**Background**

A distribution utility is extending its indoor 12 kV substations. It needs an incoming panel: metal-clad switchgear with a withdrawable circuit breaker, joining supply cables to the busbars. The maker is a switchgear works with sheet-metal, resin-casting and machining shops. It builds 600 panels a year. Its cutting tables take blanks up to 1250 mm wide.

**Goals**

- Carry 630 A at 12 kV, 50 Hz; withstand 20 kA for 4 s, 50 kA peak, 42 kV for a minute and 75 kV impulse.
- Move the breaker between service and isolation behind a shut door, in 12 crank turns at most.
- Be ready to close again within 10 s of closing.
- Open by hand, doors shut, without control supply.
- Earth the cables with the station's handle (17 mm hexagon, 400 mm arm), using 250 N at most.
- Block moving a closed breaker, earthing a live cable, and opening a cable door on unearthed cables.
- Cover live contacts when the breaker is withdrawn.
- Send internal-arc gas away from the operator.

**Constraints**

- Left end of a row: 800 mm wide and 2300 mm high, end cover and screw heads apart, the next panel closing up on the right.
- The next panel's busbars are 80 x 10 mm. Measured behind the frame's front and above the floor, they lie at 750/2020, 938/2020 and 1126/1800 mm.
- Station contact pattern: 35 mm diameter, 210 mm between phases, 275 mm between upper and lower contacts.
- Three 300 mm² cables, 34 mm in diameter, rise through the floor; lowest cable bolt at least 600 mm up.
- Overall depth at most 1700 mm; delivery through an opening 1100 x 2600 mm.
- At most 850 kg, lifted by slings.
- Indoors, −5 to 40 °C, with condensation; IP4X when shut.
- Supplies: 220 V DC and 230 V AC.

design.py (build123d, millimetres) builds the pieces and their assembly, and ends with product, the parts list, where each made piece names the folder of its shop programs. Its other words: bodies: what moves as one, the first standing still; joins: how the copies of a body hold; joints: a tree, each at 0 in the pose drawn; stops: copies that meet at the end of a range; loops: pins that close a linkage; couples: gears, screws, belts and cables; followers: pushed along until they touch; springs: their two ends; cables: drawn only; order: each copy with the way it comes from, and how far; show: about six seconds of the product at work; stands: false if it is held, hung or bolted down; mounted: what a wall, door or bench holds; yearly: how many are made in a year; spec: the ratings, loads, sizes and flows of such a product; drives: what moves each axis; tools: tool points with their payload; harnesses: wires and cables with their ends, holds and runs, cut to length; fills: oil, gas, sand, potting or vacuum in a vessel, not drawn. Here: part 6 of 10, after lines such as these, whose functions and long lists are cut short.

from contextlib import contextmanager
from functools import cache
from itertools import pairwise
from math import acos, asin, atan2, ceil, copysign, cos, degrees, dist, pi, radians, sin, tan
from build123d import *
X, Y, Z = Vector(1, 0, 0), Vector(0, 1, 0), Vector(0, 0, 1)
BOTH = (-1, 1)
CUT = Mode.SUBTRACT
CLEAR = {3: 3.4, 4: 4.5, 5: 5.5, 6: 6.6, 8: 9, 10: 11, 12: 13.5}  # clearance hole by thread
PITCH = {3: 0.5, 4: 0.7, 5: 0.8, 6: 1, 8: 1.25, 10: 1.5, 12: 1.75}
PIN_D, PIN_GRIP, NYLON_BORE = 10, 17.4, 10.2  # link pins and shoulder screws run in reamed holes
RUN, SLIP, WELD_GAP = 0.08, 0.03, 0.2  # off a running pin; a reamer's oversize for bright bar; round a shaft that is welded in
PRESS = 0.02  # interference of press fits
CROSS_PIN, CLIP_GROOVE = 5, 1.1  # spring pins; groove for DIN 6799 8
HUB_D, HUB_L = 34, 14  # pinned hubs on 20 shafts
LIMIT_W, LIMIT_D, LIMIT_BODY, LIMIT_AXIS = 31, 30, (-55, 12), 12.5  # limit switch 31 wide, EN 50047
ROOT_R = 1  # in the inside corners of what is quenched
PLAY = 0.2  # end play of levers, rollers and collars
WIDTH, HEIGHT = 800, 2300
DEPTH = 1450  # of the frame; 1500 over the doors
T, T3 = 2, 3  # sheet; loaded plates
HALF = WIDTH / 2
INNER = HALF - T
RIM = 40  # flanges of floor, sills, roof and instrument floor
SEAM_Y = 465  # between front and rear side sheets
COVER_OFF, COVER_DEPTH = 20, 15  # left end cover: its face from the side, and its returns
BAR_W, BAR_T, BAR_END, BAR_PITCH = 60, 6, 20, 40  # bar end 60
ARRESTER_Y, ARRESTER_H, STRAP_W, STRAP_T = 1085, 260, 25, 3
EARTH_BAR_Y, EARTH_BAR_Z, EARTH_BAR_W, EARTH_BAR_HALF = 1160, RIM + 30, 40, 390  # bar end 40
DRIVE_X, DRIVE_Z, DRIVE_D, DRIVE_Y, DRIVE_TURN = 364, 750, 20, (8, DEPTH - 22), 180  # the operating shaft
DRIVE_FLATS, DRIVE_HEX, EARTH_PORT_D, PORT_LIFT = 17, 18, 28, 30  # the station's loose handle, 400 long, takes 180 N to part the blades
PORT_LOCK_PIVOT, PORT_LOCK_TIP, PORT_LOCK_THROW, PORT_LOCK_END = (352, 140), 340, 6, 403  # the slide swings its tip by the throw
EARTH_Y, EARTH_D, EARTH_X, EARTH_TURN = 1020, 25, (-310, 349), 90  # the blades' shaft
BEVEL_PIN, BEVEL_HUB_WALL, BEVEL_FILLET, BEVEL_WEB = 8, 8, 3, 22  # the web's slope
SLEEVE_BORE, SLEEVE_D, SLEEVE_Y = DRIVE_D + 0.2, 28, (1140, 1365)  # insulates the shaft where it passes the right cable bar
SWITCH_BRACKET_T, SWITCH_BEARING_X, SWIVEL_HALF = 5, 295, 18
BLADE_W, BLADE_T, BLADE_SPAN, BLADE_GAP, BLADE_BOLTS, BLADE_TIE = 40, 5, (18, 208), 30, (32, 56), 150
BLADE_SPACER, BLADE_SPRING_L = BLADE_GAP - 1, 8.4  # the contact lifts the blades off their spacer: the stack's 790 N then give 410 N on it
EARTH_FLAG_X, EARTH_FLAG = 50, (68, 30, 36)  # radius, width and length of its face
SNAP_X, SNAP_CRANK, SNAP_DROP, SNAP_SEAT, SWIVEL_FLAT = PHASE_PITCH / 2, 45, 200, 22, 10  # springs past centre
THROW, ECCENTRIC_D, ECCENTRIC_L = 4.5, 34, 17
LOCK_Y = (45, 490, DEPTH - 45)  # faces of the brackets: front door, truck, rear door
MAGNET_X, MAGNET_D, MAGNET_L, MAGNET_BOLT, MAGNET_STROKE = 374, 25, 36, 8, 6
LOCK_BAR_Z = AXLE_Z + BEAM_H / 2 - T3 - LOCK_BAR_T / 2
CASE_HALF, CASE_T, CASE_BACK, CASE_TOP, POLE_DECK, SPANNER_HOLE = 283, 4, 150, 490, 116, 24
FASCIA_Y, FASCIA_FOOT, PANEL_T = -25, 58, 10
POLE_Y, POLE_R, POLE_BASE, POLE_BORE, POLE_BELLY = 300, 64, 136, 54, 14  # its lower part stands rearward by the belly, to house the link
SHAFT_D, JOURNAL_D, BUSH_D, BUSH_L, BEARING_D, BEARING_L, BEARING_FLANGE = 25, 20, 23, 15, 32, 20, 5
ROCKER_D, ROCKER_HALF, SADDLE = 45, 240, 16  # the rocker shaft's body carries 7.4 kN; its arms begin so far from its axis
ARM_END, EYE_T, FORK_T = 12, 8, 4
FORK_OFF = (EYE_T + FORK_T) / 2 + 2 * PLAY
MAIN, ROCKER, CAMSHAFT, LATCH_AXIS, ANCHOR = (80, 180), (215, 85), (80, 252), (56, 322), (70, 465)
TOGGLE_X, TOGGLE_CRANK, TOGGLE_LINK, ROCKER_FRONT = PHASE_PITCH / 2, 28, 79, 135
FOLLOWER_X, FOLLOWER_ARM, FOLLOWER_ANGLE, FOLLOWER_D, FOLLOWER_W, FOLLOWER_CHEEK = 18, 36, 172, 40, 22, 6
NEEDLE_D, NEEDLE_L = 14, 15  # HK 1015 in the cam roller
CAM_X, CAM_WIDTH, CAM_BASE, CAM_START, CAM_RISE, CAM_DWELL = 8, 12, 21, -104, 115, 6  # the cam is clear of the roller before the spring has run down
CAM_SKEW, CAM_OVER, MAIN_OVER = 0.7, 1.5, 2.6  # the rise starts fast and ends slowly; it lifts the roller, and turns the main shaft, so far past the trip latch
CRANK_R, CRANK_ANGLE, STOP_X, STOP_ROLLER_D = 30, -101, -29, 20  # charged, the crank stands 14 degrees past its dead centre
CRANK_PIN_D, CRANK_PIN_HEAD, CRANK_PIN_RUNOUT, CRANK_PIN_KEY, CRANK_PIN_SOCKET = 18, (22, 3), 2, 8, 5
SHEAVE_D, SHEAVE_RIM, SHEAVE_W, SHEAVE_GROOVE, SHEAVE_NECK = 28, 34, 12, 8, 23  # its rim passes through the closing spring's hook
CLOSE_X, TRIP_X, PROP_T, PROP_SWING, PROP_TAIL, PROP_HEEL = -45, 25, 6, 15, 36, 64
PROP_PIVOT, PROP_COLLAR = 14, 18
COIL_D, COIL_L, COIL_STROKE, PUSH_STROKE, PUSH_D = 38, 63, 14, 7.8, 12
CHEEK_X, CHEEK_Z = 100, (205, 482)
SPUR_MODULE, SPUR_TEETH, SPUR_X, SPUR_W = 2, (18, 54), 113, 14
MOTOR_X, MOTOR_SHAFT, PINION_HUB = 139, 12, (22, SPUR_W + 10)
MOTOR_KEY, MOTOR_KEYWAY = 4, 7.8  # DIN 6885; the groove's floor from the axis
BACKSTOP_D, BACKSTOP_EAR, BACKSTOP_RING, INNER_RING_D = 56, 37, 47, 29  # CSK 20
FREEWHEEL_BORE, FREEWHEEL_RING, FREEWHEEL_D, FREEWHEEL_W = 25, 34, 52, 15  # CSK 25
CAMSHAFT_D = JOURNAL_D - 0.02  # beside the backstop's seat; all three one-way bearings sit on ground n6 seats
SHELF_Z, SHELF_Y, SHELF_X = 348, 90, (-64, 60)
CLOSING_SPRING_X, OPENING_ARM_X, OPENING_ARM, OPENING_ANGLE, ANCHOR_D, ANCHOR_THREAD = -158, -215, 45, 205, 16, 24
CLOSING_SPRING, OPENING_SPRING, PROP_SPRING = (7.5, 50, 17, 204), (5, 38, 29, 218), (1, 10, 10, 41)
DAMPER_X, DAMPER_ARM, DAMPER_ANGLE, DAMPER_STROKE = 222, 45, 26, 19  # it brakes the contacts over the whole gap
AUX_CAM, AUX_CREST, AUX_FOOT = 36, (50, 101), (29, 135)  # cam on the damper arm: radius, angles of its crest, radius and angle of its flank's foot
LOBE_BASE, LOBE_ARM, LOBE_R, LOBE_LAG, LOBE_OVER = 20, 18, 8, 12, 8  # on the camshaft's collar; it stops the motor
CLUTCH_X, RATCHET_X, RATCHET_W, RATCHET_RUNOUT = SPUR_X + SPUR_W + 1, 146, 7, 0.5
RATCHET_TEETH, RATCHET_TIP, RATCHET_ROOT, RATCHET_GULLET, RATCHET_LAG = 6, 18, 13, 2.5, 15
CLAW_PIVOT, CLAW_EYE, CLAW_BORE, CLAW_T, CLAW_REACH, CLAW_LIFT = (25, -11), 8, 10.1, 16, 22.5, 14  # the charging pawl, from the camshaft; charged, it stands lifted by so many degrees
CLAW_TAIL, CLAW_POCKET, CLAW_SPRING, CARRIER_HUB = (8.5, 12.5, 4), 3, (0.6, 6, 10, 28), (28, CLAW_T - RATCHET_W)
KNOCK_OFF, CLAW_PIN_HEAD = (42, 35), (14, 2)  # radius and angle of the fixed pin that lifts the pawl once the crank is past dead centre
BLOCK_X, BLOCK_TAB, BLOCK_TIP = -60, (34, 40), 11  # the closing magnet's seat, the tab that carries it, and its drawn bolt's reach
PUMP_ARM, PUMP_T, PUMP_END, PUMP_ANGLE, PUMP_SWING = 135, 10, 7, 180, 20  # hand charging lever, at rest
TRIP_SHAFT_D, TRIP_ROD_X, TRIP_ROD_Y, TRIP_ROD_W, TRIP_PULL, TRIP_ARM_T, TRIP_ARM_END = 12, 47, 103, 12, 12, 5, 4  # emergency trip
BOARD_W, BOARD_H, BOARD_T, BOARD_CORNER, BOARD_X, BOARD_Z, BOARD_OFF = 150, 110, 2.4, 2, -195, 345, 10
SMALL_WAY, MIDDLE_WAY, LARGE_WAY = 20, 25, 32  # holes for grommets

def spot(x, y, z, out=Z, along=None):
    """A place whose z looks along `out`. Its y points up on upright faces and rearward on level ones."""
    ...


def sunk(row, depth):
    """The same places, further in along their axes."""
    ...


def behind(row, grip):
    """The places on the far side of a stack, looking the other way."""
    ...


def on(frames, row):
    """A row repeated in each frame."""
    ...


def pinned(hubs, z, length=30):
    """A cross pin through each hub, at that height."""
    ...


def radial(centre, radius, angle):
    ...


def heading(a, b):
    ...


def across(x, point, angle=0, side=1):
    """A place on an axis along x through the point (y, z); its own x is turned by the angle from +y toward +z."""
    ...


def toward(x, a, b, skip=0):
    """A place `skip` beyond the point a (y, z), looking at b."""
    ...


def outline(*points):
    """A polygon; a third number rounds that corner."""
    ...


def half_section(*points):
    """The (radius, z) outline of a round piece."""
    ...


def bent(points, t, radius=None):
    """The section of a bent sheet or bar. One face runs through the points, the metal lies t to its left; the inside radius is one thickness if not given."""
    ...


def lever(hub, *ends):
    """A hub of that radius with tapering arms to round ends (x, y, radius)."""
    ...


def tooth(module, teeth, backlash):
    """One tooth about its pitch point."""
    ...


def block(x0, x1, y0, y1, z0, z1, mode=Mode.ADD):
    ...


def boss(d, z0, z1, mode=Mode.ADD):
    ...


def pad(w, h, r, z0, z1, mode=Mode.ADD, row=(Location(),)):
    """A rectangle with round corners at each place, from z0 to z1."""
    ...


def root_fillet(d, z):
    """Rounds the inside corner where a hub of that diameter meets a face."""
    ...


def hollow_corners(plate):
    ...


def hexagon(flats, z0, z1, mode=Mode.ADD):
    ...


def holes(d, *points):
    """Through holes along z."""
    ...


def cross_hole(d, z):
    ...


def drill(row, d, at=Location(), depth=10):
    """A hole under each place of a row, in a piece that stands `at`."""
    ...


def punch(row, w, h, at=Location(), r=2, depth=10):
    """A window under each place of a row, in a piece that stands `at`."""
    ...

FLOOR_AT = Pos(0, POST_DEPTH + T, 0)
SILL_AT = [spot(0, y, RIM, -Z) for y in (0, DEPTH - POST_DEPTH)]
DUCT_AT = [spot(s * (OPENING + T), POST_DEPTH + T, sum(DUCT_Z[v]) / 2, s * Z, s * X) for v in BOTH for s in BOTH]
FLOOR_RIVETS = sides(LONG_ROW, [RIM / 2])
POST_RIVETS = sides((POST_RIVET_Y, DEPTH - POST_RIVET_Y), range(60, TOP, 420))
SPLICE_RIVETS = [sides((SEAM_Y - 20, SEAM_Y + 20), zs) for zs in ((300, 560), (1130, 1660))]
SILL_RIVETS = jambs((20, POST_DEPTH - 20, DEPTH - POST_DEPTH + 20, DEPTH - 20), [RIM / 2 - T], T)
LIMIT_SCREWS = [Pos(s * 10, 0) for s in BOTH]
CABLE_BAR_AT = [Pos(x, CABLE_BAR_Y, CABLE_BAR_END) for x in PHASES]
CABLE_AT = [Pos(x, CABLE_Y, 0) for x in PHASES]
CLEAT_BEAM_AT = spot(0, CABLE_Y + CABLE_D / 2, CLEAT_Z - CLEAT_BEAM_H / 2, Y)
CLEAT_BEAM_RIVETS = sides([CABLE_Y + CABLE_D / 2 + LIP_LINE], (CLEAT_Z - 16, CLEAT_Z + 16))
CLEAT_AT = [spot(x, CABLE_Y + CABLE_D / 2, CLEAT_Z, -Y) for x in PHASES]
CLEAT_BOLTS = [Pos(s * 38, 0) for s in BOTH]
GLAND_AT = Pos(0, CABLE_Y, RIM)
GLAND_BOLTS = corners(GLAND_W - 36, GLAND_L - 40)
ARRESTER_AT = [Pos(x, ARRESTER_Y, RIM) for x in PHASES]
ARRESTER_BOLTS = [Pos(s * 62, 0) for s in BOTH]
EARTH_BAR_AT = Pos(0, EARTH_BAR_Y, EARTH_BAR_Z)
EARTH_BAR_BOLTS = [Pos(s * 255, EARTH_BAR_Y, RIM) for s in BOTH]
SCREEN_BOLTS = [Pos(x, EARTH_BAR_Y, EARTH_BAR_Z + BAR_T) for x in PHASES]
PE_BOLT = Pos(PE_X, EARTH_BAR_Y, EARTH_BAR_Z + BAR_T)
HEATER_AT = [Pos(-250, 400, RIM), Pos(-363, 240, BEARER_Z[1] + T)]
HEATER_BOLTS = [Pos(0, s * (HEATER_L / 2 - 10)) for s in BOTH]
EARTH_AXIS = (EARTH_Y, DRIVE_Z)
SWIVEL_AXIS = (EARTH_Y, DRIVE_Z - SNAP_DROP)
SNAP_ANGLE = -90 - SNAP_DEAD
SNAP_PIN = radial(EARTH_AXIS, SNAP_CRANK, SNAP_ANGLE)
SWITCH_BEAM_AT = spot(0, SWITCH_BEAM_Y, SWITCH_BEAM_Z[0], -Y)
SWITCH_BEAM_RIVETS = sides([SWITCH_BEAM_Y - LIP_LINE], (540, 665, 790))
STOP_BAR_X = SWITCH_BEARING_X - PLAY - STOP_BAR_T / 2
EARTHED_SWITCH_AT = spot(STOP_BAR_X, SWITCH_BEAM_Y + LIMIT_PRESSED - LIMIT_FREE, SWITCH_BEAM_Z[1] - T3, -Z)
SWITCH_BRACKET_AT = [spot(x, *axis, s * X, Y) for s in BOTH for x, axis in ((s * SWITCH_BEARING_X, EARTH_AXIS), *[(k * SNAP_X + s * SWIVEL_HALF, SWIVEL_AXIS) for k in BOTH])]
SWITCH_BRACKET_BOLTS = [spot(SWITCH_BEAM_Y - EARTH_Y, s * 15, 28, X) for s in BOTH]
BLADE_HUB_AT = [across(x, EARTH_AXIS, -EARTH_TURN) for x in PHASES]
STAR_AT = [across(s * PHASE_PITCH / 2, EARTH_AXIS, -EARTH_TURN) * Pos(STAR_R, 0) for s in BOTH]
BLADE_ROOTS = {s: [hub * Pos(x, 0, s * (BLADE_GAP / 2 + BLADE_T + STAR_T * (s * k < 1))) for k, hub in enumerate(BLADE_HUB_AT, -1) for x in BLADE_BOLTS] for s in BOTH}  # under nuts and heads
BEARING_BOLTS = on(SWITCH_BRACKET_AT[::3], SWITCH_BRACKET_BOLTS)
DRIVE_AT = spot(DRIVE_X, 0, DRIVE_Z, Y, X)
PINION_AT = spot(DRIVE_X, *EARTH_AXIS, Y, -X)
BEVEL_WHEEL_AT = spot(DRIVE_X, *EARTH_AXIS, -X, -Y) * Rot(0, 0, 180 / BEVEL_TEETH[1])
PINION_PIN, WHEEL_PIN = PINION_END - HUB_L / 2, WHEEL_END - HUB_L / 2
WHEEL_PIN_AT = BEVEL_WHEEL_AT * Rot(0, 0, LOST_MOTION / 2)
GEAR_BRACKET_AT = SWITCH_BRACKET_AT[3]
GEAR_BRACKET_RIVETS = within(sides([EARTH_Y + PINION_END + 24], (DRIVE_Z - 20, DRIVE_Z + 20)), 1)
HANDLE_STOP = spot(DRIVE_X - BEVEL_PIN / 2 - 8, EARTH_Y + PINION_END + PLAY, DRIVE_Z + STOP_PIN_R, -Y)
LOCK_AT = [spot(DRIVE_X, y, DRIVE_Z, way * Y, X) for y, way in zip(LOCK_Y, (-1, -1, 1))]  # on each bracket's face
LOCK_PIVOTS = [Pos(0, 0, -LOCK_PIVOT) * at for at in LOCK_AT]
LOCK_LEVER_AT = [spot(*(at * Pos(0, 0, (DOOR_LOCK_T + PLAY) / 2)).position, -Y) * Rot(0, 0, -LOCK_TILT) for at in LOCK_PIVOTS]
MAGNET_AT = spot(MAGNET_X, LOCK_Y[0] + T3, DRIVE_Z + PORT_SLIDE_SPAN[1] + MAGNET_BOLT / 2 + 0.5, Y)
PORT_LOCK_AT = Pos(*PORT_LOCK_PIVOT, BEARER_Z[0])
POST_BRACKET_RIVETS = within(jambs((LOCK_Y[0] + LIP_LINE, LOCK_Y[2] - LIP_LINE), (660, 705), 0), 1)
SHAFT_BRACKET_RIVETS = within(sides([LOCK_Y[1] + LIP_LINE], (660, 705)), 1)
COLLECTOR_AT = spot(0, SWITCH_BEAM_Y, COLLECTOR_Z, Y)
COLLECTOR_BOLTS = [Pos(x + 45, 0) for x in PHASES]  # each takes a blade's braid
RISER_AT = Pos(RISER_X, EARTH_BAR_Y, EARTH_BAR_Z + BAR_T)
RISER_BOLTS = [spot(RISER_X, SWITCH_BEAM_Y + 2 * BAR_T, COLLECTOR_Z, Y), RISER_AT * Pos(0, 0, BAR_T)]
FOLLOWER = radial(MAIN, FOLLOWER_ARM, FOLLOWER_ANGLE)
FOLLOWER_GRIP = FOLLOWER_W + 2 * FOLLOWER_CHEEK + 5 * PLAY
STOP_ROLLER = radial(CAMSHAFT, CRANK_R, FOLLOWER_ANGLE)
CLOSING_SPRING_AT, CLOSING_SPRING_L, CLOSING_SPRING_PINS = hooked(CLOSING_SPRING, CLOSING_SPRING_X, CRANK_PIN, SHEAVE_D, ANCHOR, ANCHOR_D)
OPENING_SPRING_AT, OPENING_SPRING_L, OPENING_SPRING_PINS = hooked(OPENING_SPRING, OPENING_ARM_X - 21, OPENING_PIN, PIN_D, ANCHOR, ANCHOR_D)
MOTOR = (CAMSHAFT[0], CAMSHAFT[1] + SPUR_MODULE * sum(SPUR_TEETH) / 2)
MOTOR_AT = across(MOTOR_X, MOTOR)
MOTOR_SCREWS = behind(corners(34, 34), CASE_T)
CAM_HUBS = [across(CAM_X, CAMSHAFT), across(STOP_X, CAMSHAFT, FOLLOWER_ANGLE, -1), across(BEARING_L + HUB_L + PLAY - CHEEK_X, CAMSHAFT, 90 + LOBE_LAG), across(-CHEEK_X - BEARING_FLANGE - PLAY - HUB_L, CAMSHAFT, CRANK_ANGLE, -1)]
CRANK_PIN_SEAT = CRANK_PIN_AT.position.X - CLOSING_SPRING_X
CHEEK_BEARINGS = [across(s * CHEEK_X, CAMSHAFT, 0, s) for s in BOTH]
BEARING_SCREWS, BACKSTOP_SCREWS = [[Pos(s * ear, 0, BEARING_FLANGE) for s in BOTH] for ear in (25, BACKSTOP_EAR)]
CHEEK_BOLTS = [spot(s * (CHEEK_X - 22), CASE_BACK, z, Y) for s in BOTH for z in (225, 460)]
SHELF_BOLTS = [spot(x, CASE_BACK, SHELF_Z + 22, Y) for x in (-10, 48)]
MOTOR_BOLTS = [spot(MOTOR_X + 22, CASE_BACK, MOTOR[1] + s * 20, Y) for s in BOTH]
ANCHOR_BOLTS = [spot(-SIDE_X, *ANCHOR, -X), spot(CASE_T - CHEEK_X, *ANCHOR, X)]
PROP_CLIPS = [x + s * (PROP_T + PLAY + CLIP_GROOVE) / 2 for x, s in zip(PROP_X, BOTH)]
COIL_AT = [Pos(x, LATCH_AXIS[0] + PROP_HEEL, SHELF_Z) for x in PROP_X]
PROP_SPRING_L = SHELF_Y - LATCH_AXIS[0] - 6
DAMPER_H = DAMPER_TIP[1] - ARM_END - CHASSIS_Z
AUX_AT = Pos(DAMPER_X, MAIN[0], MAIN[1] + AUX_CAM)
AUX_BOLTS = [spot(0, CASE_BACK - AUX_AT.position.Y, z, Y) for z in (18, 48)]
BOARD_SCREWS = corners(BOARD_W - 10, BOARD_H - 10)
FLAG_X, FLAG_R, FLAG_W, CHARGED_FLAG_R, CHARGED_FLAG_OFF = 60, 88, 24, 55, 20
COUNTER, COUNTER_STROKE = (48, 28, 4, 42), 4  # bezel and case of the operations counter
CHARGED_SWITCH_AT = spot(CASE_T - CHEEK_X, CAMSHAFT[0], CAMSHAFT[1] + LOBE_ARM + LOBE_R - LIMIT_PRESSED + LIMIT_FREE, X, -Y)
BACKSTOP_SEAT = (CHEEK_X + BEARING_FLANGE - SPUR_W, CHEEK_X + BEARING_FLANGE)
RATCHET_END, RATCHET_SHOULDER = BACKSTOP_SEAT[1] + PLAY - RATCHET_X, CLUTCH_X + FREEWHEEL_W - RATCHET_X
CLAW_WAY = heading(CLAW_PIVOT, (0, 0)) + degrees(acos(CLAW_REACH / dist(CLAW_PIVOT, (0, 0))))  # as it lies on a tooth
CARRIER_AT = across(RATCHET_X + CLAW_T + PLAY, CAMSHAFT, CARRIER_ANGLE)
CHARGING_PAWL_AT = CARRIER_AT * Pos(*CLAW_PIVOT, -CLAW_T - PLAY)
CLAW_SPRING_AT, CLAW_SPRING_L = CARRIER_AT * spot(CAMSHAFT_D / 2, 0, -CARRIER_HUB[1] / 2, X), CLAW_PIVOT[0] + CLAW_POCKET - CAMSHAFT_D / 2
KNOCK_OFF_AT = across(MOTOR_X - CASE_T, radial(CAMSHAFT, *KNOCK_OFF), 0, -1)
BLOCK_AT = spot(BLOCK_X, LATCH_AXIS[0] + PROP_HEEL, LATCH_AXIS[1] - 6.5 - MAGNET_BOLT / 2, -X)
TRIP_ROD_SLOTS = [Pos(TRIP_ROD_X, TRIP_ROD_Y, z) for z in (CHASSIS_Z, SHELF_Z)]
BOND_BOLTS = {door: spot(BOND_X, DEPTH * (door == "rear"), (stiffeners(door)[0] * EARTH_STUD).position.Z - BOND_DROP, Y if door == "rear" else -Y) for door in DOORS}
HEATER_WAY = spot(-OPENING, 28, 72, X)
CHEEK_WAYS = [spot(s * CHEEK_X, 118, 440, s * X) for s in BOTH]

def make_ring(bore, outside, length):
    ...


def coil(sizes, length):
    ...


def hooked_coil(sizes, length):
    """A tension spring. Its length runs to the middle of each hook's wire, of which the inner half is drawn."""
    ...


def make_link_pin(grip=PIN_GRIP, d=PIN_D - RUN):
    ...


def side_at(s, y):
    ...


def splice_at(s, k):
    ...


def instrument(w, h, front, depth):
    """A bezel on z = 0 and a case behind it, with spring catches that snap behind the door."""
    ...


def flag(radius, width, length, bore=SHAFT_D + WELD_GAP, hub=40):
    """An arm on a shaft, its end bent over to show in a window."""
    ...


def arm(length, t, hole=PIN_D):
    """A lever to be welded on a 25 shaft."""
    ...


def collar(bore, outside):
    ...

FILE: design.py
def make_damper_arm():
    """Its cam holds the auxiliary switch in until the contacts have gone most of their gap."""
    blank, crest = arm(DAMPER_ARM, EYE_T, None), [radial((0, 0), AUX_CAM, angle) for angle in AUX_CREST]
    with BuildPart() as p:
        add(blank)
        with BuildSketch():
            with BuildLine():
                RadiusArc(*crest, -AUX_CAM)
                Polyline(crest[1], radial((0, 0), *AUX_FOOT), (-SHAFT_D / 2, 0), (DAMPER_ARM, 0), crest[0])
            make_face()
            fillet(vertices().sort_by_distance((*crest[1], 0))[0], 4)
        extrude(amount=EYE_T / 2, both=True)
        holes(SHAFT_D + WELD_GAP)
    return p.part


def saddled(blank, way=0):
    """An arm that stands on the rocker shaft's body, in that direction."""
    with BuildPart() as p:
        add(blank)
        with BuildSketch():
            Circle((ROCKER_D + WELD_GAP) / 2)
            Rectangle(2 * SADDLE, ROCKER_D, rotation=way)
        extrude(amount=EYE_T, both=True, mode=CUT)
    return p.part


def make_rocker_arm():
    return saddled(arm(ROCKER_FRONT, EYE_T))


def make_pole_arm():
    reach = POLE_Y - ROCKER[0]
    blank = saddled(arm(reach, FORK_T, None))
    with BuildPart() as p:
        add(blank)
        with BuildSketch(), Locations((reach, 0)):
            SlotCenterToCenter(1.5, PIN_D + 0.15)
        extrude(amount=FORK_T, both=True, mode=CUT)
    return p.part


def make_lock_finger():
    """Closed, it bolts the truck to the lock bar. Between test and service the bar stops it after 1.5 of the contacts' gap."""
    tip, elbow = (MAIN[0] + 4 - ROCKER[0], LOCK_BAR_Z - 11 - ROCKER[1]), (-ROCKER_FRONT - 5, -18)
    with BuildPart() as p:
        extrude(lever(20, (*elbow, 13)), EYE_T / 2, both=True)
        extrude(Pos(*elbow) * lever(13, (tip[0] - elbow[0], tip[1] - elbow[1], 5)), EYE_T / 2, both=True)
    return saddled(p.part, heading((0, 0), elbow))


def make_position_flag():
    with BuildPart() as p:
        flag(FLAG_R, FLAG_W, FLAG_W)
    return p.part


def make_charged_flag():
    """The crank's cross pin takes it round by its ear."""
    ear = HUB_D / 2 + PLAY + T
    with BuildPart() as p:
        extrude(Plane.YZ * bent([(0, 0), (ear, 0), (ear, CHARGED_FLAG_OFF)], T), 6, both=True)
        flag(CHARGED_FLAG_R, FLAG_W - 4, FLAG_W + T, JOURNAL_D + PLAY, 28)
        cross_hole(CROSS_PIN, CHARGED_FLAG_OFF - HUB_L / 2)
    return p.part


def make_counter():
    with BuildPart() as p:
        instrument(*COUNTER)
        pad(34, 10, 1, COUNTER[2] - 1, COUNTER[2], CUT)  # window of the number wheels
        boss(5.1, -COUNTER[3], 15 - COUNTER[3], CUT)
    return p.part


def make_counter_plunger():
    """The follower arm presses it at each closing."""
    with BuildPart() as p:
        boss(5, FASCIA_Y - FOLLOWER[0] + ARM_END, 14 - COUNTER[3])
        fillet(p.edges().sort_by(Axis.Z)[0], 2)
    return p.part


def make_cam_roller():
    return make_ring(NEEDLE_D - PRESS, FOLLOWER_D, FOLLOWER_W)


def make_roller_pin():
    with BuildPart() as p:
        add(make_link_pin(FOLLOWER_GRIP))
        with BuildSketch(Plane.XZ), Locations((PIN_D, -ROOT_R)):  # the grinding wheel runs out here
            SlotCenterToCenter(PIN_D, 2 * ROOT_R)
        revolve(mode=CUT)
    return p.part


def make_stop_roller():
    return make_ring(12, STOP_ROLLER_D, 20 - 2 * PLAY)


def cheek(s):
    with BuildPart() as p:
        extrude(Pos(0, 0, CHEEK_Z[0]) * bent([(s * CHEEK_X, 8), (s * CHEEK_X, CASE_BACK - CASE_T), (s * (CHEEK_X - 35), CASE_BACK - CASE_T)], s * CASE_T), CHEEK_Z[1] - CHEEK_Z[0])
        if s < 0:  # a tab for the closing magnet, which goes in through the cheek
            back, (high, reach) = CASE_BACK - CASE_T, BLOCK_TAB
            extrude(Pos(0, 0, BLOCK_AT.position.Z) * bent([(20 - CHEEK_X, back), (BLOCK_X + CASE_T, back), (BLOCK_X + CASE_T, back - reach)], -CASE_T), high / 2, both=True)
            drill(behind([BLOCK_AT], CASE_T), 12.2)
            drill(behind([BLOCK_AT], 0), MAGNET_D + 1, depth=CHEEK_X + BLOCK_X)
        drill(CHEEK_BEARINGS, (BACKSTOP_D if s > 0 else BEARING_D) + 0.1)
        drill(on(CHEEK_BEARINGS, BACKSTOP_SCREWS if s > 0 else BEARING_SCREWS), 6)
        drill([spot(s * CHEEK_X, *LATCH_AXIS, s * X)], PIN_D + SLIP * (s > 0))
        drill(CHEEK_BOLTS, 8)
        drill(CHEEK_WAYS, SMALL_WAY)
        drill(on([CHARGED_SWITCH_AT], LIMIT_SCREWS), 4)
        drill(ANCHOR_BOLTS, CLEAR[8])
    return p.part


def make_cheek_left():
    return cheek(-1)


def make_cheek_right():
    return cheek(1)


def camshaft_bar(d=CAMSHAFT_D):
    with BuildPart() as p:
        boss(d, CAM_HUBS[3].position.X - CAM_WIDTH, CARRIER_AT.position.X + CAM_WIDTH)
        chamfer(p.edges().filter_by(GeomType.CIRCLE), 1 + (d - CAMSHAFT_D) / 2)
    return p.part


def make_camshaft():
    bar = camshaft_bar()
    with BuildPart() as p:
        add(bar)
        boss(JOURNAL_D + PRESS, *BACKSTOP_SEAT)
        drill(pinned(CAM_HUBS, -HUB_L / 2) + pinned([CARRIER_AT], CAM_WIDTH / 2), CROSS_PIN, across(0, CAMSHAFT), 30)
    return p.part


def make_closing_cam():
    """A skewed harmonic rise, a dwell in which the trip latch falls in, and a sheer drop, so that the breaker can trip at once."""
    roller = FOLLOWER_D / 2
    low, high = CAM_BASE + roller, dist(CAMSHAFT, FOLLOWER) + CAM_OVER

    def flank(part):
        angle, radius = CAM_START + CAM_RISE * part * (1 - CAM_SKEW * (1 - part)), low + (high - low) * (1 - cos(pi * part)) / 2
        slope = (high - low) * pi * sin(pi * part) / (2 * radians(CAM_RISE) * (1 + CAM_SKEW * (2 * part - 1)))
        return radial(radial((0, 0), radius, angle), -roller, angle - degrees(atan2(slope, radius)))

    drop = CAM_START + CAM_RISE + CAM_DWELL
    with BuildPart() as p:
        with BuildSketch():
            with BuildLine():
                rise = Spline(*[flank(k / 16) for k in range(17)])
                dwell = RadiusArc(rise @ 1, radial((0, 0), high - roller, drop), roller - high)
                fall = Line(dwell @ 1, radial((0, 0), CAM_BASE, drop + 20))
                ThreePointArc(fall @ 1, radial((0, 0), CAM_BASE, 150), rise @ 0)
            make_face()
            fillet(vertices().sort_by_distance(fall @ 1)[0], roller / 2)
        extrude(amount=CAM_WIDTH)
        collar(JOURNAL_D + SLIP, HUB_D)
        root_fillet(HUB_D, 0)
    return p.part


def make_crank():
    with BuildPart() as p:
        extrude(lever(HUB_D / 2, (CRANK_R, 0, 11)), CAM_WIDTH)
        collar(JOURNAL_D + SLIP, HUB_D)
        holes(10, (CRANK_R, 0))
    return p.part


def make_crank_pin():
    """Screwed into the crank; it turns in the spring's sheave."""
    length, (head, high) = CRANK_PIN_SEAT + SHEAVE_W / 2 + PLAY, CRANK_PIN_HEAD
    with BuildPart() as p:
        boss(CRANK_PIN_D - RUN, 0, length)
        boss(head, length, length + high)
        boss(10, -CAM_WIDTH, 0)
        hexagon(CRANK_PIN_KEY, length + high - CRANK_PIN_SOCKET, length + high, CUT)
    return p.part


def make_spring_sheave():
    """Lies still in the closing spring's hook, and is the crank pin's greased bearing."""
    with BuildPart() as p:
        boss(SHEAVE_NECK, PLAY, CRANK_PIN_SEAT)
        with Locations((0, 0, CRANK_PIN_SEAT)):
            boss(SHEAVE_D, -SHEAVE_W / 2, SHEAVE_W / 2)
            for s in BOTH:
                boss(SHEAVE_RIM, s * SHEAVE_GROOVE / 2, s * SHEAVE_W / 2)
        holes(CRANK_PIN_D)
    return p.part


def ratchet_blank(stock=0):
    with BuildPart() as p:
        boss(FREEWHEEL_BORE + PRESS + 2 * stock, RATCHET_END, 0)
        boss(FREEWHEEL_BORE + 5, RATCHET_SHOULDER, 0)
        boss(2 * RATCHET_TIP, 0, RATCHET_W)
        root_fillet(FREEWHEEL_BORE + 5, 0)
        holes(JOURNAL_D + SLIP - 2 * stock)
    return p.part


def make_ratchet_sleeve():
    """Loose on the camshaft. Motor and hand lever turn it through their one-way bearings, and its teeth pull the charging pawl."""
    blank, out = ratchet_blank(), RATCHET_TIP + 2
    gap = outline((0, RATCHET_ROOT, RATCHET_GULLET), (out, RATCHET_ROOT), (out, out), (0, out))
    with BuildPart() as p:
        add(blank)
        extrude([(Pos(0, 0, -RATCHET_RUNOUT) * Rot(0, 0, 360 * k / RATCHET_TEETH) * gap).face() for k in range(RATCHET_TEETH)], RATCHET_W + RATCHET_RUNOUT, mode=CUT)
        with BuildSketch(Plane.XZ), Locations((FREEWHEEL_BORE + ROOT_R / 2, RATCHET_SHOULDER - ROOT_R)):  # the grinding wheel runs out here
            SlotCenterToCenter(FREEWHEEL_BORE, 2 * ROOT_R)
        revolve(mode=CUT)
    return p.part


def make_pawl_carrier():
    with BuildPart() as p:
        extrude(lever(HUB_D / 2, (*CLAW_PIVOT, CLAW_EYE + 0.5)), CAM_WIDTH)
        boss(CARRIER_HUB[0], -CARRIER_HUB[1], 0)
        holes(JOURNAL_D + SLIP)
        holes(PIN_D, CLAW_PIVOT)
        cross_hole(CROSS_PIN, CAM_WIDTH / 2)
        drill(behind([CLAW_SPRING_AT], 2), CLAW_SPRING[1] + 0.5, CARRIER_AT)
    return p.part


def make_charging_pawl():
    """Its hook takes the camshaft round. Past dead centre a fixed pin presses its tail, and both drives run free: the latch bears the spring alone."""
    x, y, r = CLAW_TAIL
    hook = outline((0, -CLAW_EYE), (5, -CLAW_EYE, 6), (13, 6, 4), (CLAW_REACH, 6, 3.5), (CLAW_REACH, -0.7, 0.5), (CLAW_REACH + 6, -0.7, 1), (CLAW_REACH + 6, 12, 6), (10, 12, 10), (0, CLAW_EYE - 1))
    with BuildPart() as p:
        extrude(lever(CLAW_EYE, CLAW_TAIL), CLAW_T)
        extrude(Rot(0, 0, CLAW_WAY + CLAW_LIFT) * hook, CLAW_T)
        extrude(outline((0, 0), (x, y), (x, y + r), (0, y + r, 1)), CLAW_T)
        fillet(hollow_corners(p.part), 3.5)
        holes(CLAW_BORE)
        drill(behind([CLAW_SPRING_AT], 0), CLAW_SPRING[1] + 0.5, CHARGING_PAWL_AT, CLAW_SPRING_L)
    return p.part


def make_pawl_pin():
    with BuildPart() as p:
        boss(PIN_D + 2 * PRESS, -CLAW_T - CAM_WIDTH, 0)
        chamfer(p.edges().sort_by(Axis.Z)[0], 0.5)
        boss(CLAW_PIN_HEAD[0], 0, CLAW_PIN_HEAD[1])
    return p.part


def make_charging_pawl_spring():
    return coil(CLAW_SPRING, CLAW_SPRING_L)


def make_camshaft_collar():
    """Its lobe reaches over the bearing, and works the motor's limit switch."""
    with BuildPart() as p:
        extrude(lever(LOBE_BASE, (LOBE_ARM, 0, LOBE_R)), -HUB_L - LOBE_OVER)
        boss(BEARING_D + 2, -HUB_L - LOBE_OVER, -HUB_L, CUT)
        holes(JOURNAL_D + SLIP)
        cross_hole(CROSS_PIN, -HUB_L / 2)
    return p.part


def make_charging_lever():
    """A tube slipped over its end pumps the ratchet sleeve round through a one-way bearing."""
    with BuildPart() as p:
        extrude(lever(FREEWHEEL_D / 2 + 7, (75, 0, PUMP_END)), PUMP_T / 2, both=True)
        extrude(lever(PUMP_END, (PUMP_ARM, 0, PUMP_END)), PUMP_T / 2, both=True)
        holes(FREEWHEEL_D - PRESS)
    return p.part


def spur_teeth(teeth):
    radius = SPUR_MODULE * teeth / 2
    one = tooth(SPUR_MODULE, teeth, 0.1)
    with BuildSketch() as sketch:
        Circle(radius - 1.25 * SPUR_MODULE)
        with PolarLocations(radius, teeth):
            add(one)
    return sketch.sketch


def make_charging_gear():
    with BuildPart() as p:
        extrude(spur_teeth(SPUR_TEETH[1]), SPUR_W)
        holes(FREEWHEEL_D - PRESS)
    return p.part


def make_motor_pinion():
    with BuildPart() as p:
        extrude(spur_teeth(SPUR_TEETH[0]), SPUR_W)
        boss(PINION_HUB[0], SPUR_W, PINION_HUB[1])
        root_fillet(PINION_HUB[0], SPUR_W)
        holes(MOTOR_SHAFT)
        pad(MOTOR_KEYWAY, MOTOR_KEY, 0.5, 0, PINION_HUB[1], CUT, [Pos(MOTOR_KEYWAY / 2, 0)])
        drill([spot(0, -PINION_HUB[0] / 2, SPUR_W + 4.5, -Y)], 5)
    return p.part


def make_charging_motor():
    with BuildPart() as p:
        revolve(half_section((0, 0), (30, 0), (30, 55, 2), (28, 55), (28, 135, 6), (0, 135)))
        boss(MOTOR_SHAFT + 0.1, 0, 15, CUT)
        drill(MOTOR_SCREWS, 5, depth=14)
    return p.part


def make_motor_shaft():
    with BuildPart() as p:
        boss(MOTOR_SHAFT - 0.02, 0, MOTOR_X - SPUR_X + 15)
        pad(MOTOR_KEY, MOTOR_KEY - SLIP, 0.3, 2, PINION_HUB[1] - 2, row=[Pos(MOTOR_KEYWAY - 0.3 - MOTOR_KEY / 2, 0)])  # its key
    return p.part


def make_motor_bracket():
    back = CASE_BACK - CASE_T - MOTOR[0]
    with BuildPart() as p:
        extrude(Plane.XZ * bent([(-30, -CASE_T), (back, -CASE_T), (back, 36)], CASE_T), 32, both=True)
        extrude(Pos((MOTOR_AT.inverse() * KNOCK_OFF_AT).position) * lever(8, (4, 28, 12)), CASE_T)
        drill([KNOCK_OFF_AT], PIN_D, MOTOR_AT)
        holes(26)
        drill(MOTOR_SCREWS, CLEAR[5])
        drill(MOTOR_BOLTS, 8, MOTOR_AT)
    return p.part


def prop_reach(roller, diameter):
    return dist(LATCH_AXIS, roller) - diameter / 2


def prop(roller, reach, pivot=PROP_PIVOT + SLIP):
    """A latch whose end, ground about its pivot, stands on a roller. Button or coil swings it aside."""
    with BuildPart() as p:
        extrude(lever(12, (*radial((0, 0), reach, heading(LATCH_AXIS, roller)), 5)), PROP_T / 2, both=True)
        boss(2 * reach, -PROP_T, PROP_T, Mode.INTERSECT)
        extrude(lever(6, (0, PROP_TAIL, 6), (PROP_HEEL, 0, 6)), PROP_T / 2, both=True)
        block(0, 11, PROP_TAIL - 2, PROP_TAIL + 2, -PROP_T / 2, PROP_T / 2)  # seat of the spring
        if roller == STOP_ROLLER:  # the closing latch's heel reaches over the closing lock
            block(PROP_HEEL, CASE_BACK - CASE_T - 1 - LATCH_AXIS[0], -6, 2, -PROP_T / 2, PROP_T / 2)
        fillet(hollow_corners(p.part), ROOT_R)
        holes(pivot)
    return p.part


def make_closing_latch():
    return prop(STOP_ROLLER, prop_reach(STOP_ROLLER, STOP_ROLLER_D))


def make_trip_latch():
    return prop(FOLLOWER, prop_reach(FOLLOWER, FOLLOWER_D))


def make_latch_shaft():
    with BuildPart() as p:
        boss(PIN_D + 2 * PRESS, -CHEEK_X - 1, 0)  # tight in the left cheek
        boss(PIN_D, 0, CHEEK_X + 1)
        boss(PROP_PIVOT - SLIP, CASE_T + PLAY - CHEEK_X, CHEEK_X - CASE_T - PLAY)
        boss(PROP_COLLAR, CLOSE_X + (PROP_T + PLAY) / 2, TRIP_X - (PROP_T + PLAY) / 2)
        for z in PROP_CLIPS:  # grooves for DIN 471 14
            revolve(half_section(*[(PROP_PIVOT / 2 + r, z + s * CLIP_GROOVE / 2) for r, s in ((-0.3, -1), (1, -1), (1, 1), (-0.3, 1))]), mode=CUT)
    return p.part


def make_latch_return_spring():
    return coil(PROP_SPRING, PROP_SPRING_L)


def make_coil_shelf():
    under, back = SHELF_Z - T3, CASE_BACK - CASE_T
    with BuildPart() as p:
        extrude(Plane.YZ.offset(SHELF_X[0]) * bent([(SHELF_Y, under + 26), (SHELF_Y, under), (back, under), (back, under + 38)], T3), SHELF_X[1] - SHELF_X[0])
        drill(COIL_AT, 12.2)
        drill(SHELF_BOLTS, 6)
        punch(TRIP_ROD_SLOTS, TRIP_ROD_W + 0.4, T3 + 0.4, r=0.3)
    return p.part


def make_release_coil():
    with BuildPart() as p:
        boss(COIL_D, 0, COIL_L)
        boss(12, -T3 - 7, 0)
        holes(6.1)
        boss(14.1, 18, COIL_L, CUT)
    return p.part


def make_coil_plunger():
    with BuildPart() as p:
        boss(6, LATCH_AXIS[1] + 6 - SHELF_Z, 40)
        boss(14, 18 + COIL_STROKE, COIL_L + COIL_STROKE)
    return p.part


def make_closing_bolt():
    """Sprung out under the closing latch's heel. Its magnet is fed through the control plug: with that out, the breaker can't be closed."""
    with BuildPart() as p:
        boss(MAGNET_BOLT, -BLOCK_TIP, MAGNET_L - 8)
    return p.part


def make_spring_anchor():
    length = CASE_HALF - CHEEK_X
    with BuildPart() as p:
        boss(ANCHOR_D, 0, length)
        boss(8, 0, ANCHOR_THREAD, CUT)
        boss(8, length - ANCHOR_THREAD, length, CUT)
    return p.part


def make_closing_spring():
    """Pulls; drawn charged, 60 longer than at rest."""
    return hooked_coil(CLOSING_SPRING, CLOSING_SPRING_L)


def make_opening_spring():
    """Pulls; drawn with the breaker closed. Open, it holds the rods with 790 N, against 490 N of air and bellows."""
    return hooked_coil(OPENING_SPRING, OPENING_SPRING_L)


def make_damper():
    with BuildPart() as p:
        boss(30, 0, DAMPER_H - 6)
        boss(8, 0, 16, CUT)
        boss(8.1, 40, DAMPER_H, CUT)
    return p.part


def make_damper_rod():
    top = DAMPER_H + DAMPER_STROKE
    with BuildPart() as p:
        boss(8, top - 50, top)
        boss(18, top - 6, top)
    return p.part


def make_auxiliary_switch():
    with BuildPart() as p:
        block(-45, 45, -22, CASE_BACK - CASE_T - AUX_AT.position.Y, 6, 60)
        with GridLocations(11, 0, 8, 1):
            for z in (18, 44):
                block(-4, 4, -22, -16, z - 5, z + 5, CUT)
        boss(10.1, 6, 33, CUT)
        drill(AUX_BOLTS, 6, depth=18)
    return p.part


def make_auxiliary_plunger():
    with BuildPart() as p:
        boss(10, 7, 30)
        with Locations(spot(0, 0, 5, X)):
            boss(10, -2, 2)
    return p.part


def make_control_board():
    """Snubbers for motor and coils, and the anti-pumping relay."""
    with BuildPart() as p:
        pad(BOARD_W, BOARD_H, BOARD_CORNER, 0, BOARD_T)
        holes(3.2, *BOARD_SCREWS)
    return p.part


# ---- Assembly: each copy is booked once, with its place, body, joins and step

places, bodies, joins, order = {}, {"frame": []}, [], []
benches = [order]


def book(piece, row, body="frame", **joined):
    """Names the copies of a piece. A join, such as weld=[copies], shares the row evenly among those copies."""
    row = [row] if isinstance(row, Location) else list(row)
    known = places.setdefault(piece, [])
    names = [f"{piece}-{len(known) + k + 1}" for k in range(len(row))]
    known += row
    for k, name in enumerate(names):
        share = lambda among: among if isinstance(among, str) else among[k * len(among) // len(names)]
        bodies.setdefault(share(body), []).append(name)
        joins.extend([name, share(others), kind] for kind, others in joined.items())
    return names


def place_of(name):
    piece, _, number = name.rpartition("-")
    return places[piece][int(number) - 1]


def copy_at(piece, at):
    """The copy of a piece that stands nearest to a place."""
    gaps = [(place.position - at.position).length for place in places[piece]]
    return f"{piece}-{gaps.index(min(gaps)) + 1}"


def axis_of(at):
    return [round(v, 6) for v in Plane(at).z_dir]


def step(names, come=None, travel=60):
    """One step for all that come the same way: along their own z, from a side, along a path, or made in place."""
    if isinstance(come, (str, list)):
        benches[-1].append({"put": names, "in_place" if isinstance(come, str) else "path": come})
        return
    ways = {}
    for name in names:
        ways.setdefault(tuple(come or axis_of(place_of(name))), []).append(name)
    benches[-1].extend({"put": lot, "from": way, "travel": travel} for way, lot in ways.items())


def put(piece, row, come=None, travel=60, body="frame", **joined):
    names = book(piece, row, body, **joined)
    step(names, come, travel)
    return names


def amend(**words):
    """More words for the last step."""
    benches[-1][-1].update(words)


def also(kind, names, others):
    joins.extend([name, others[k * len(others) // len(names)], kind] for k, name in enumerate(names))


@contextmanager
def group(name, come, travel=None):
    """What is put inside is built aside, and goes in as one."""
    benches.append([])
    yield
    steps = benches.pop()
    benches[-1].append({"group": name, "steps": steps})
    step(["@" + name], come, travel)


def rivet_nuts(row, sheet):
    put("Rivet nut", row, travel=20, crimp=sheet)


def bolts(size, row, grip, body="frame"):
    """Flange bolts on a piece, `grip` thick, that lies on the row."""
    return put(f"Bolt {size}", sunk(row, -grip), travel=int(size.split("x")[1]) + 2, body=body)


def bar_bolts(row, length, through=None, come=None, travel=60):
    """M12 bolts on conical washers, with nuts if they go through."""
    put(f"Bar bolt M12x{length}", row, come, travel)
    if through:
        put("Bar nut", behind(row, through), travel=25)


def link_pins(row, body):
    """A pin and its clip through the middle of each fork."""
    pins = put("Link pin", sunk(row, -PIN_GRIP / 2), travel=24, body=body)
    put("E-clip", sunk(row, PIN_GRIP / 2 + 1.05), -Plane(row[0]).x_dir, 14, body, snap=pins)


def cross_pins(hubs, z, body, length=30, come=None, d=CROSS_PIN):
    """A spring pin through each of these copies."""
    for hub in hubs:
        put(f"Spring pin {d}x{length}", sunk(pinned([place_of(hub)], z, length), length), come, length + 5, body, press=hub)


def copies(piece, part):
    return [at * part for at in places[piece]]


def made(folder, stuff, *threads, **more):
    return {"folder": folder, "material": stuff[0], "finish": stuff[1], **({"threads": threads} if threads else {}), **more}


def bought(name, stuff=None, grams=None, *threads, **more):
    facts = {"material": stuff[0], "finish": stuff[1], "grams": grams} if stuff else {}
    return {"bought": name, **facts, **({"threads": threads} if threads else {}), **more}


def thread(male, m, z0, z1, at=Location(), pitch=None):
    return {"male": male, "d": m, "pitch": pitch or PITCH[m], "from": (at * Pos(0, 0, z0)).position, "to": (at * Pos(0, 0, z1)).position}


def joint(name, kind, base, at, span=None, **more):
    """A joint along the z of a place; the body that it moves has its name."""
    return {"name": name, "type": kind, "on": base, "moves": name, "at": at.position, "axis": axis_of(at), **({"range": span} if span else {}), **more}


def loop(first, second, at, **more):
    return {"between": [first, second], "at": at.position, "axis": axis_of(at), **more}


def spring(copy, length, first, second):
    at = place_of(copy)
    return {"copy": copy, "from": [first, at.position], "to": [second, (at * Pos(0, 0, length)).position]}


def tension_spring(copy, frame, pins, first, second):
    return {"copy": copy, "from": [first, (frame * pins[0]).position], "to": [second, (frame * pins[1]).position]}


# Materials with their finishes
COATED = ("galvanised steel DX51D", "zinc steel")  # aluminium-zinc coated sheet
FACED = ("galvanised steel DX51D", "#d2d5d3 paint")
GREY = ("steel DC01", "#b9bcb7 paint")  # RAL 7035 powder
DARK = ("steel DC01", "#3a3d45 paint")
RED, GREEN = ("steel DC01", "#b5231f paint"), ("steel DC01", "#1f7a45 paint")
PLATED = ("mild steel S235", "zinc steel")
STRONG = ("structural steel S355", "zinc steel")
SHAFT = ("steel C45", "zinc steel")
TOUGH = ("alloy steel 42CrMo4", "zinc steel")
BLACK_TOUGH = ("alloy steel 42CrMo4", "blackened steel")
YELLOW = ("mild steel S235", "#c9b23a paint")
HARD = ("case-hardening steel 16MnCr5", "blackened steel")
STAINLESS = ("stainless steel 304", "stainless steel")
SPRING = ("spring steel", "blackened steel")
COPPER = ("copper ETP", "copper")
SILVERED = ("copper ETP", "silver")
VACUUM_COPPER = ("copper OFHC", "copper")
VACUUM_STEEL = ("stainless steel 304L", "stainless steel")
ARCING = ("copper-chromium contact", "copper")
EPOXY = ("cast epoxy", "#9c2f26 plastic")
BRASS = ("brass C360", "brass")
BRONZE = ("bronze CuSn12", "bronze")
NYLON = ("PA6 cast", "white plastic")
ZINC = ("steel", "zinc steel")
BLACK_ZINC = ("zinc", "black paint")
BLACK = ("PC V0", "black plastic")
PALE = ("PA6-GF30 V0", "light grey plastic")
RUBBER = ("rubber EPDM", "black rubber")


HAND, LEVEL = {-1: "left", 1: "right"}, {-1: "lower", 1: "upper"}
POSTS = [f"{end} post {HAND[s]}" for s in BOTH for end in ("Front", "Rear")]
BOLTS = ("front door bolt", "truck bolt", "rear door bolt")


def blind_rivets(piece, row, sheets, body="frame"):
    """Their ends are upset over the copies of these pieces, which share the row evenly."""
    put(piece, row, travel=15, body=body, stake=[f"{sheet}-{k + 1}" for sheet in sheets for k in range(len(places[sheet]))])


def side_rivets(row, *sheets, thick=False):
    blind_rivets("Flush rivet 4.8x12" if thick else "Flush rivet 4.8x10", row, sheets)


def dome_rivets(row, *sheets, thick=False, body="frame"):
    blind_rivets("Dome rivet 4.8x10" if thick else "Dome rivet 4.8x8", row, sheets, body)


def lower(piece, at, **more):
    """It is lowered between the side sheets."""
    return put(piece, at, Z, HEIGHT, **more)


def unit(row, *parts, come=None, travel=60, **joined):
    """A bought unit: its parts, each (piece, body), go in together."""
    first, *rest = [book(piece, row, body, **(joined if k == 0 else {})) for k, (piece, body) in enumerate(parts)]
    step(sum(rest, first), come, travel)
    return first


def stand_off(piece, at, screws, come):
    """A cover on spacers."""
    put("Spacer", sunk(screws, COVER_OFF), travel=20)
    put(piece, at, come)
    put("Button screw M6x35", screws, travel=40)


def limit_switch(at, plunger, body="frame", pressed=0, come=None, travel=60):
    step(book("Limit switch", at, body) + book("Limit plunger", at * Pos(0, -pressed), plunger), come, travel)
    put("Pan screw M4x35", sunk(on([at], LIMIT_SCREWS), -LIMIT_D), travel=37, body=body)


def fit_frame():
    put("Floor", FLOOR_AT)
    for s in BOTH:
        for rear, end in enumerate(("Front", "Rear")):
            put(f"{end} side {HAND[s]}", side_at(s, rear * SEAM_Y))
            put(f"{end} post {HAND[s]}", Pos(s * INNER, rear * DEPTH, 0), (2 * rear - 1) * Y, 100)
        put("Lower splice", splice_at(s, 0))
        put("Upper splice", splice_at(s, 1))
    side_rivets(FLOOR_RIVETS, "Floor")
    side_rivets(POST_RIVETS, *POSTS)
    side_rivets(sum(SPLICE_RIVETS, []), "Lower splice", "Upper splice")
    lower("Sill", SILL_AT)
    dome_rivets(SILL_RIVETS, *POSTS)
    bolts("M6x16", [BOND_BOLTS[door] for door in ("breaker", "cable", "rear")], 0)
    put("Grommet 20x2", HEATER_WAY, snap="Front post left-1")


def fit_floor():
    with group("gland plate", Z, HEIGHT):
        plate = put("Gland plate", GLAND_AT)
        put("Cable grommet", sunk(CABLE_AT, -RIM), snap=plate)
    bolts("M6x16", on([GLAND_AT], GLAND_BOLTS), T3)
    lower("Cleat beam", CLEAT_BEAM_AT)
    side_rivets(CLEAT_BEAM_RIVETS, "Cleat beam")
    put("Cable lug", CABLE_AT, crimp=lower("Cable end", CABLE_AT))
    put("Cable cleat", CLEAT_AT)
    bolts("M8x16", on(CLEAT_AT, CLEAT_BOLTS), T3)
    put("Heater", HEATER_AT[0])
    bolts("M6x16", on(HEATER_AT[:1], HEATER_BOLTS), T)
    put("Earth bar spacer", EARTH_BAR_BOLTS)
    with group("earth bar", Z, HEIGHT):
        put("Earth bar", EARTH_BAR_AT)
        put("Earth riser", RISER_AT)
        bar_bolts(RISER_BOLTS[1:], 30, 2 * BAR_T)
    bolts("M8x55", EARTH_BAR_BOLTS, EARTH_BAR_Z + BAR_T - RIM)
    bolts("M8x16", [*SCREEN_BOLTS, PE_BOLT], 0)
    put("Arrester", ARRESTER_AT)
    bolts("M8x16", on(ARRESTER_AT, ARRESTER_BOLTS), T3)
    put("Arrester strap", CABLE_BAR_AT)
    bolts("M8x20", sunk(ARRESTER_AT, -ARRESTER_H), STRAP_T)

def fit_earthing_switch():
    blades, cheek = "earthing blades", BLADE_GAP / 2 + BLADE_T
    swivels, rods = [f"{HAND[s]} snap swivel" for s in BOTH], [f"{HAND[s]} snap rod" for s in BOTH]
    with group("earthing switch", Z, HEIGHT):
        shaft = put("Blade shaft", across(0, EARTH_AXIS), body=blades)
        slide_on = lambda piece, at, s: put(piece, at, s * X, HALF, blades, weld=shaft)
        slide_on("Blade hub", BLADE_HUB_AT[1], 1)
        slide_on("Unearthed flag", across(EARTH_FLAG_X, EARTH_AXIS, 180), 1)
        slide_on("Earthed flag", across(EARTH_FLAG_X + T, EARTH_AXIS, 180 - EARTH_TURN), 1)
        for s in BOTH:
            for fork in BOTH:
                slide_on("Snap crank", across(s * (SNAP_X + fork * FORK_OFF), EARTH_AXIS, SNAP_ANGLE), s)
            slide_on("Blade hub", BLADE_HUB_AT[1 + s], s)
        ties = on(BLADE_HUB_AT, [Pos(BLADE_TIE, 0)])
        put("Earthing blade", sunk(BLADE_HUB_AT, -BLADE_GAP / 2) + behind(BLADE_HUB_AT, BLADE_GAP / 2), Y, body=blades)
        put("Star strap", STAR_AT, Y, body=blades)
        put("Blade spacer", sunk(ties, BLADE_GAP / 2), Y, body=blades)
        put("Blade spring", sunk(ties, -cheek), body=blades)
        bolts("M8x60", BLADE_ROOTS[1] + sunk(ties, -cheek - BLADE_SPRING_L), 0, blades)
        put("Flange nut M8", behind(BLADE_ROOTS[-1], 0), travel=20, body=blades)
        put("Lock nut M8", behind(ties, cheek), travel=20, body=blades)
        for s in BOTH:
            slide_on("Stop bar", across(s * STOP_BAR_X, EARTH_AXIS, EARTH_TURN / 2), s)
        put("Snap rod", [across(s * SNAP_X, SNAP_PIN, heading(SNAP_PIN, SWIVEL_AXIS)) for s in BOTH], -Z, body=rods)
        link_pins([across(s * SNAP_X, SNAP_PIN) for s in BOTH], blades)
        springs = put("Snap spring", [toward(s * SNAP_X, SNAP_PIN, SWIVEL_AXIS, SNAP_SEAT) for s in BOTH], travel=SNAP_DROP, body=rods)
        put("Snap swivel", [across(s * SNAP_X, SWIVEL_AXIS, heading(SNAP_PIN, SWIVEL_AXIS)) for s in BOTH], Plane(place_of(springs[0])).z_dir, body=swivels)
        put("Switch bracket", [at for at in SWITCH_BRACKET_AT if at is not GEAR_BRACKET_AT])
        put("Gear bracket", GEAR_BRACKET_AT)
        put("Cap screw M10x20", HANDLE_STOP, travel=25)
        with group("switch beam", -Y, 60):
            rivet_nuts(BEARING_BOLTS + on([COLLECTOR_AT], COLLECTOR_BOLTS), put("Switch beam", SWITCH_BEAM_AT))
            limit_switch(EARTHED_SWITCH_AT, "earthed switch", come=-Y)
            put("Earth collector", COLLECTOR_AT)
            bolts("M8x20", on([COLLECTOR_AT], COLLECTOR_BOLTS), BAR_T)
        bolts("M8x20", on(SWITCH_BRACKET_AT, SWITCH_BRACKET_BOLTS), SWITCH_BRACKET_T)
        put("Bevel wheel", BEVEL_WHEEL_AT, X, 110, "bevel wheel")
        put("Spring pin 8x40", sunk(pinned([WHEEL_PIN_AT], WHEEL_PIN, 40), 40), travel=45, body=blades, press=shaft)
        put("Bevel pinion", PINION_AT, X, 80, "earthing handle")  # on a mandrel, which the operating shaft pushes out
    side_rivets(SWITCH_BEAM_RIVETS, "Switch beam", thick=True)
    blind_rivets("Flush rivet 6.4x13", GEAR_BRACKET_RIVETS, ["Gear bracket"])
    bar_bolts(RISER_BOLTS[:1], 40, 2 * BAR_T + T3)


def fit_earthing_drive():
    handle = "earthing handle"
    for k, bracket in ((0, "Front shaft bracket"), (2, "Rear shaft bracket")):
        with group(BOLTS[k], Z, HEIGHT):
            put(bracket, LOCK_AT[k])
            put("Door lock lever", LOCK_LEVER_AT[k], Plane(LOCK_AT[k]).z_dir, body=BOLTS[k])
            put("Pivot screw 8", LOCK_PIVOTS[k])
    dome_rivets(POST_BRACKET_RIVETS, "Front shaft bracket", "Rear shaft bracket", thick=True)
    up, inward = [0, 0, HEIGHT], [-100, 0, 0]

    def fit_eccentric(k, way):
        return put("Eccentric", LOCK_AT[k], [15 * Plane(LOCK_AT[k]).z_dir, way], body=handle)

    outer = fit_eccentric(0, up) + fit_eccentric(2, up)
    put("Thin nut M12", behind([MAGNET_AT], T3), [-10 * Y, up])
    unit(MAGNET_AT, ("Blocking magnet", "frame"), ("Magnet bolt", "blocking magnet"), come=[100 * Y, up])
    fit_rails()
    fit_duct_cover("Lower duct cover right", DUCT_AT[1])
    put("Middle shaft bracket", LOCK_AT[1], [inward])
    side_rivets(SHAFT_BRACKET_RIVETS, "Middle shaft bracket", thick=True)
    put("Truck lock lever", LOCK_LEVER_AT[1], [[0, 0, -70], inward], body=BOLTS[1])
    amend(turn={"at": [DRIVE_X + THROW, LOCK_Y[1], DRIVE_Z], "axis": Y, "angle": 7})
    put("Pivot screw 8", LOCK_PIVOTS[1], [-20 * Y, inward])
    middle = fit_eccentric(1, inward)
    sleeve = put("Shaft sleeve", sunk([DRIVE_AT], -SLEEVE_Y[0]), Z, body=handle)
    put("Operating shaft", DRIVE_AT, -Y, DEPTH, handle, glue=sleeve)
    amend(aside={**dict.fromkeys(bodies["port slide"], PORT_LIFT * Z), "Port lock-1": (PORT_LOCK_THROW - 1) * X, "Magnet bolt-1": MAGNET_STROKE * Y})  # the port is held open
    put("Pivot screw 5", PORT_LOCK_AT, [20 * Z, -85 * Y, up])
    put("Spring pin 8x50", Pos(DRIVE_X, EARTH_Y + PINION_PIN, DRIVE_Z - DRIVE_D / 2 - BEVEL_HUB_WALL), body=handle, press="Bevel pinion-1")
    cross_pins(outer, ECCENTRIC_L - 5, handle, come=Z)
    cross_pins(middle, ECCENTRIC_L - 5, handle, come=[[0, 0, -35], inward])
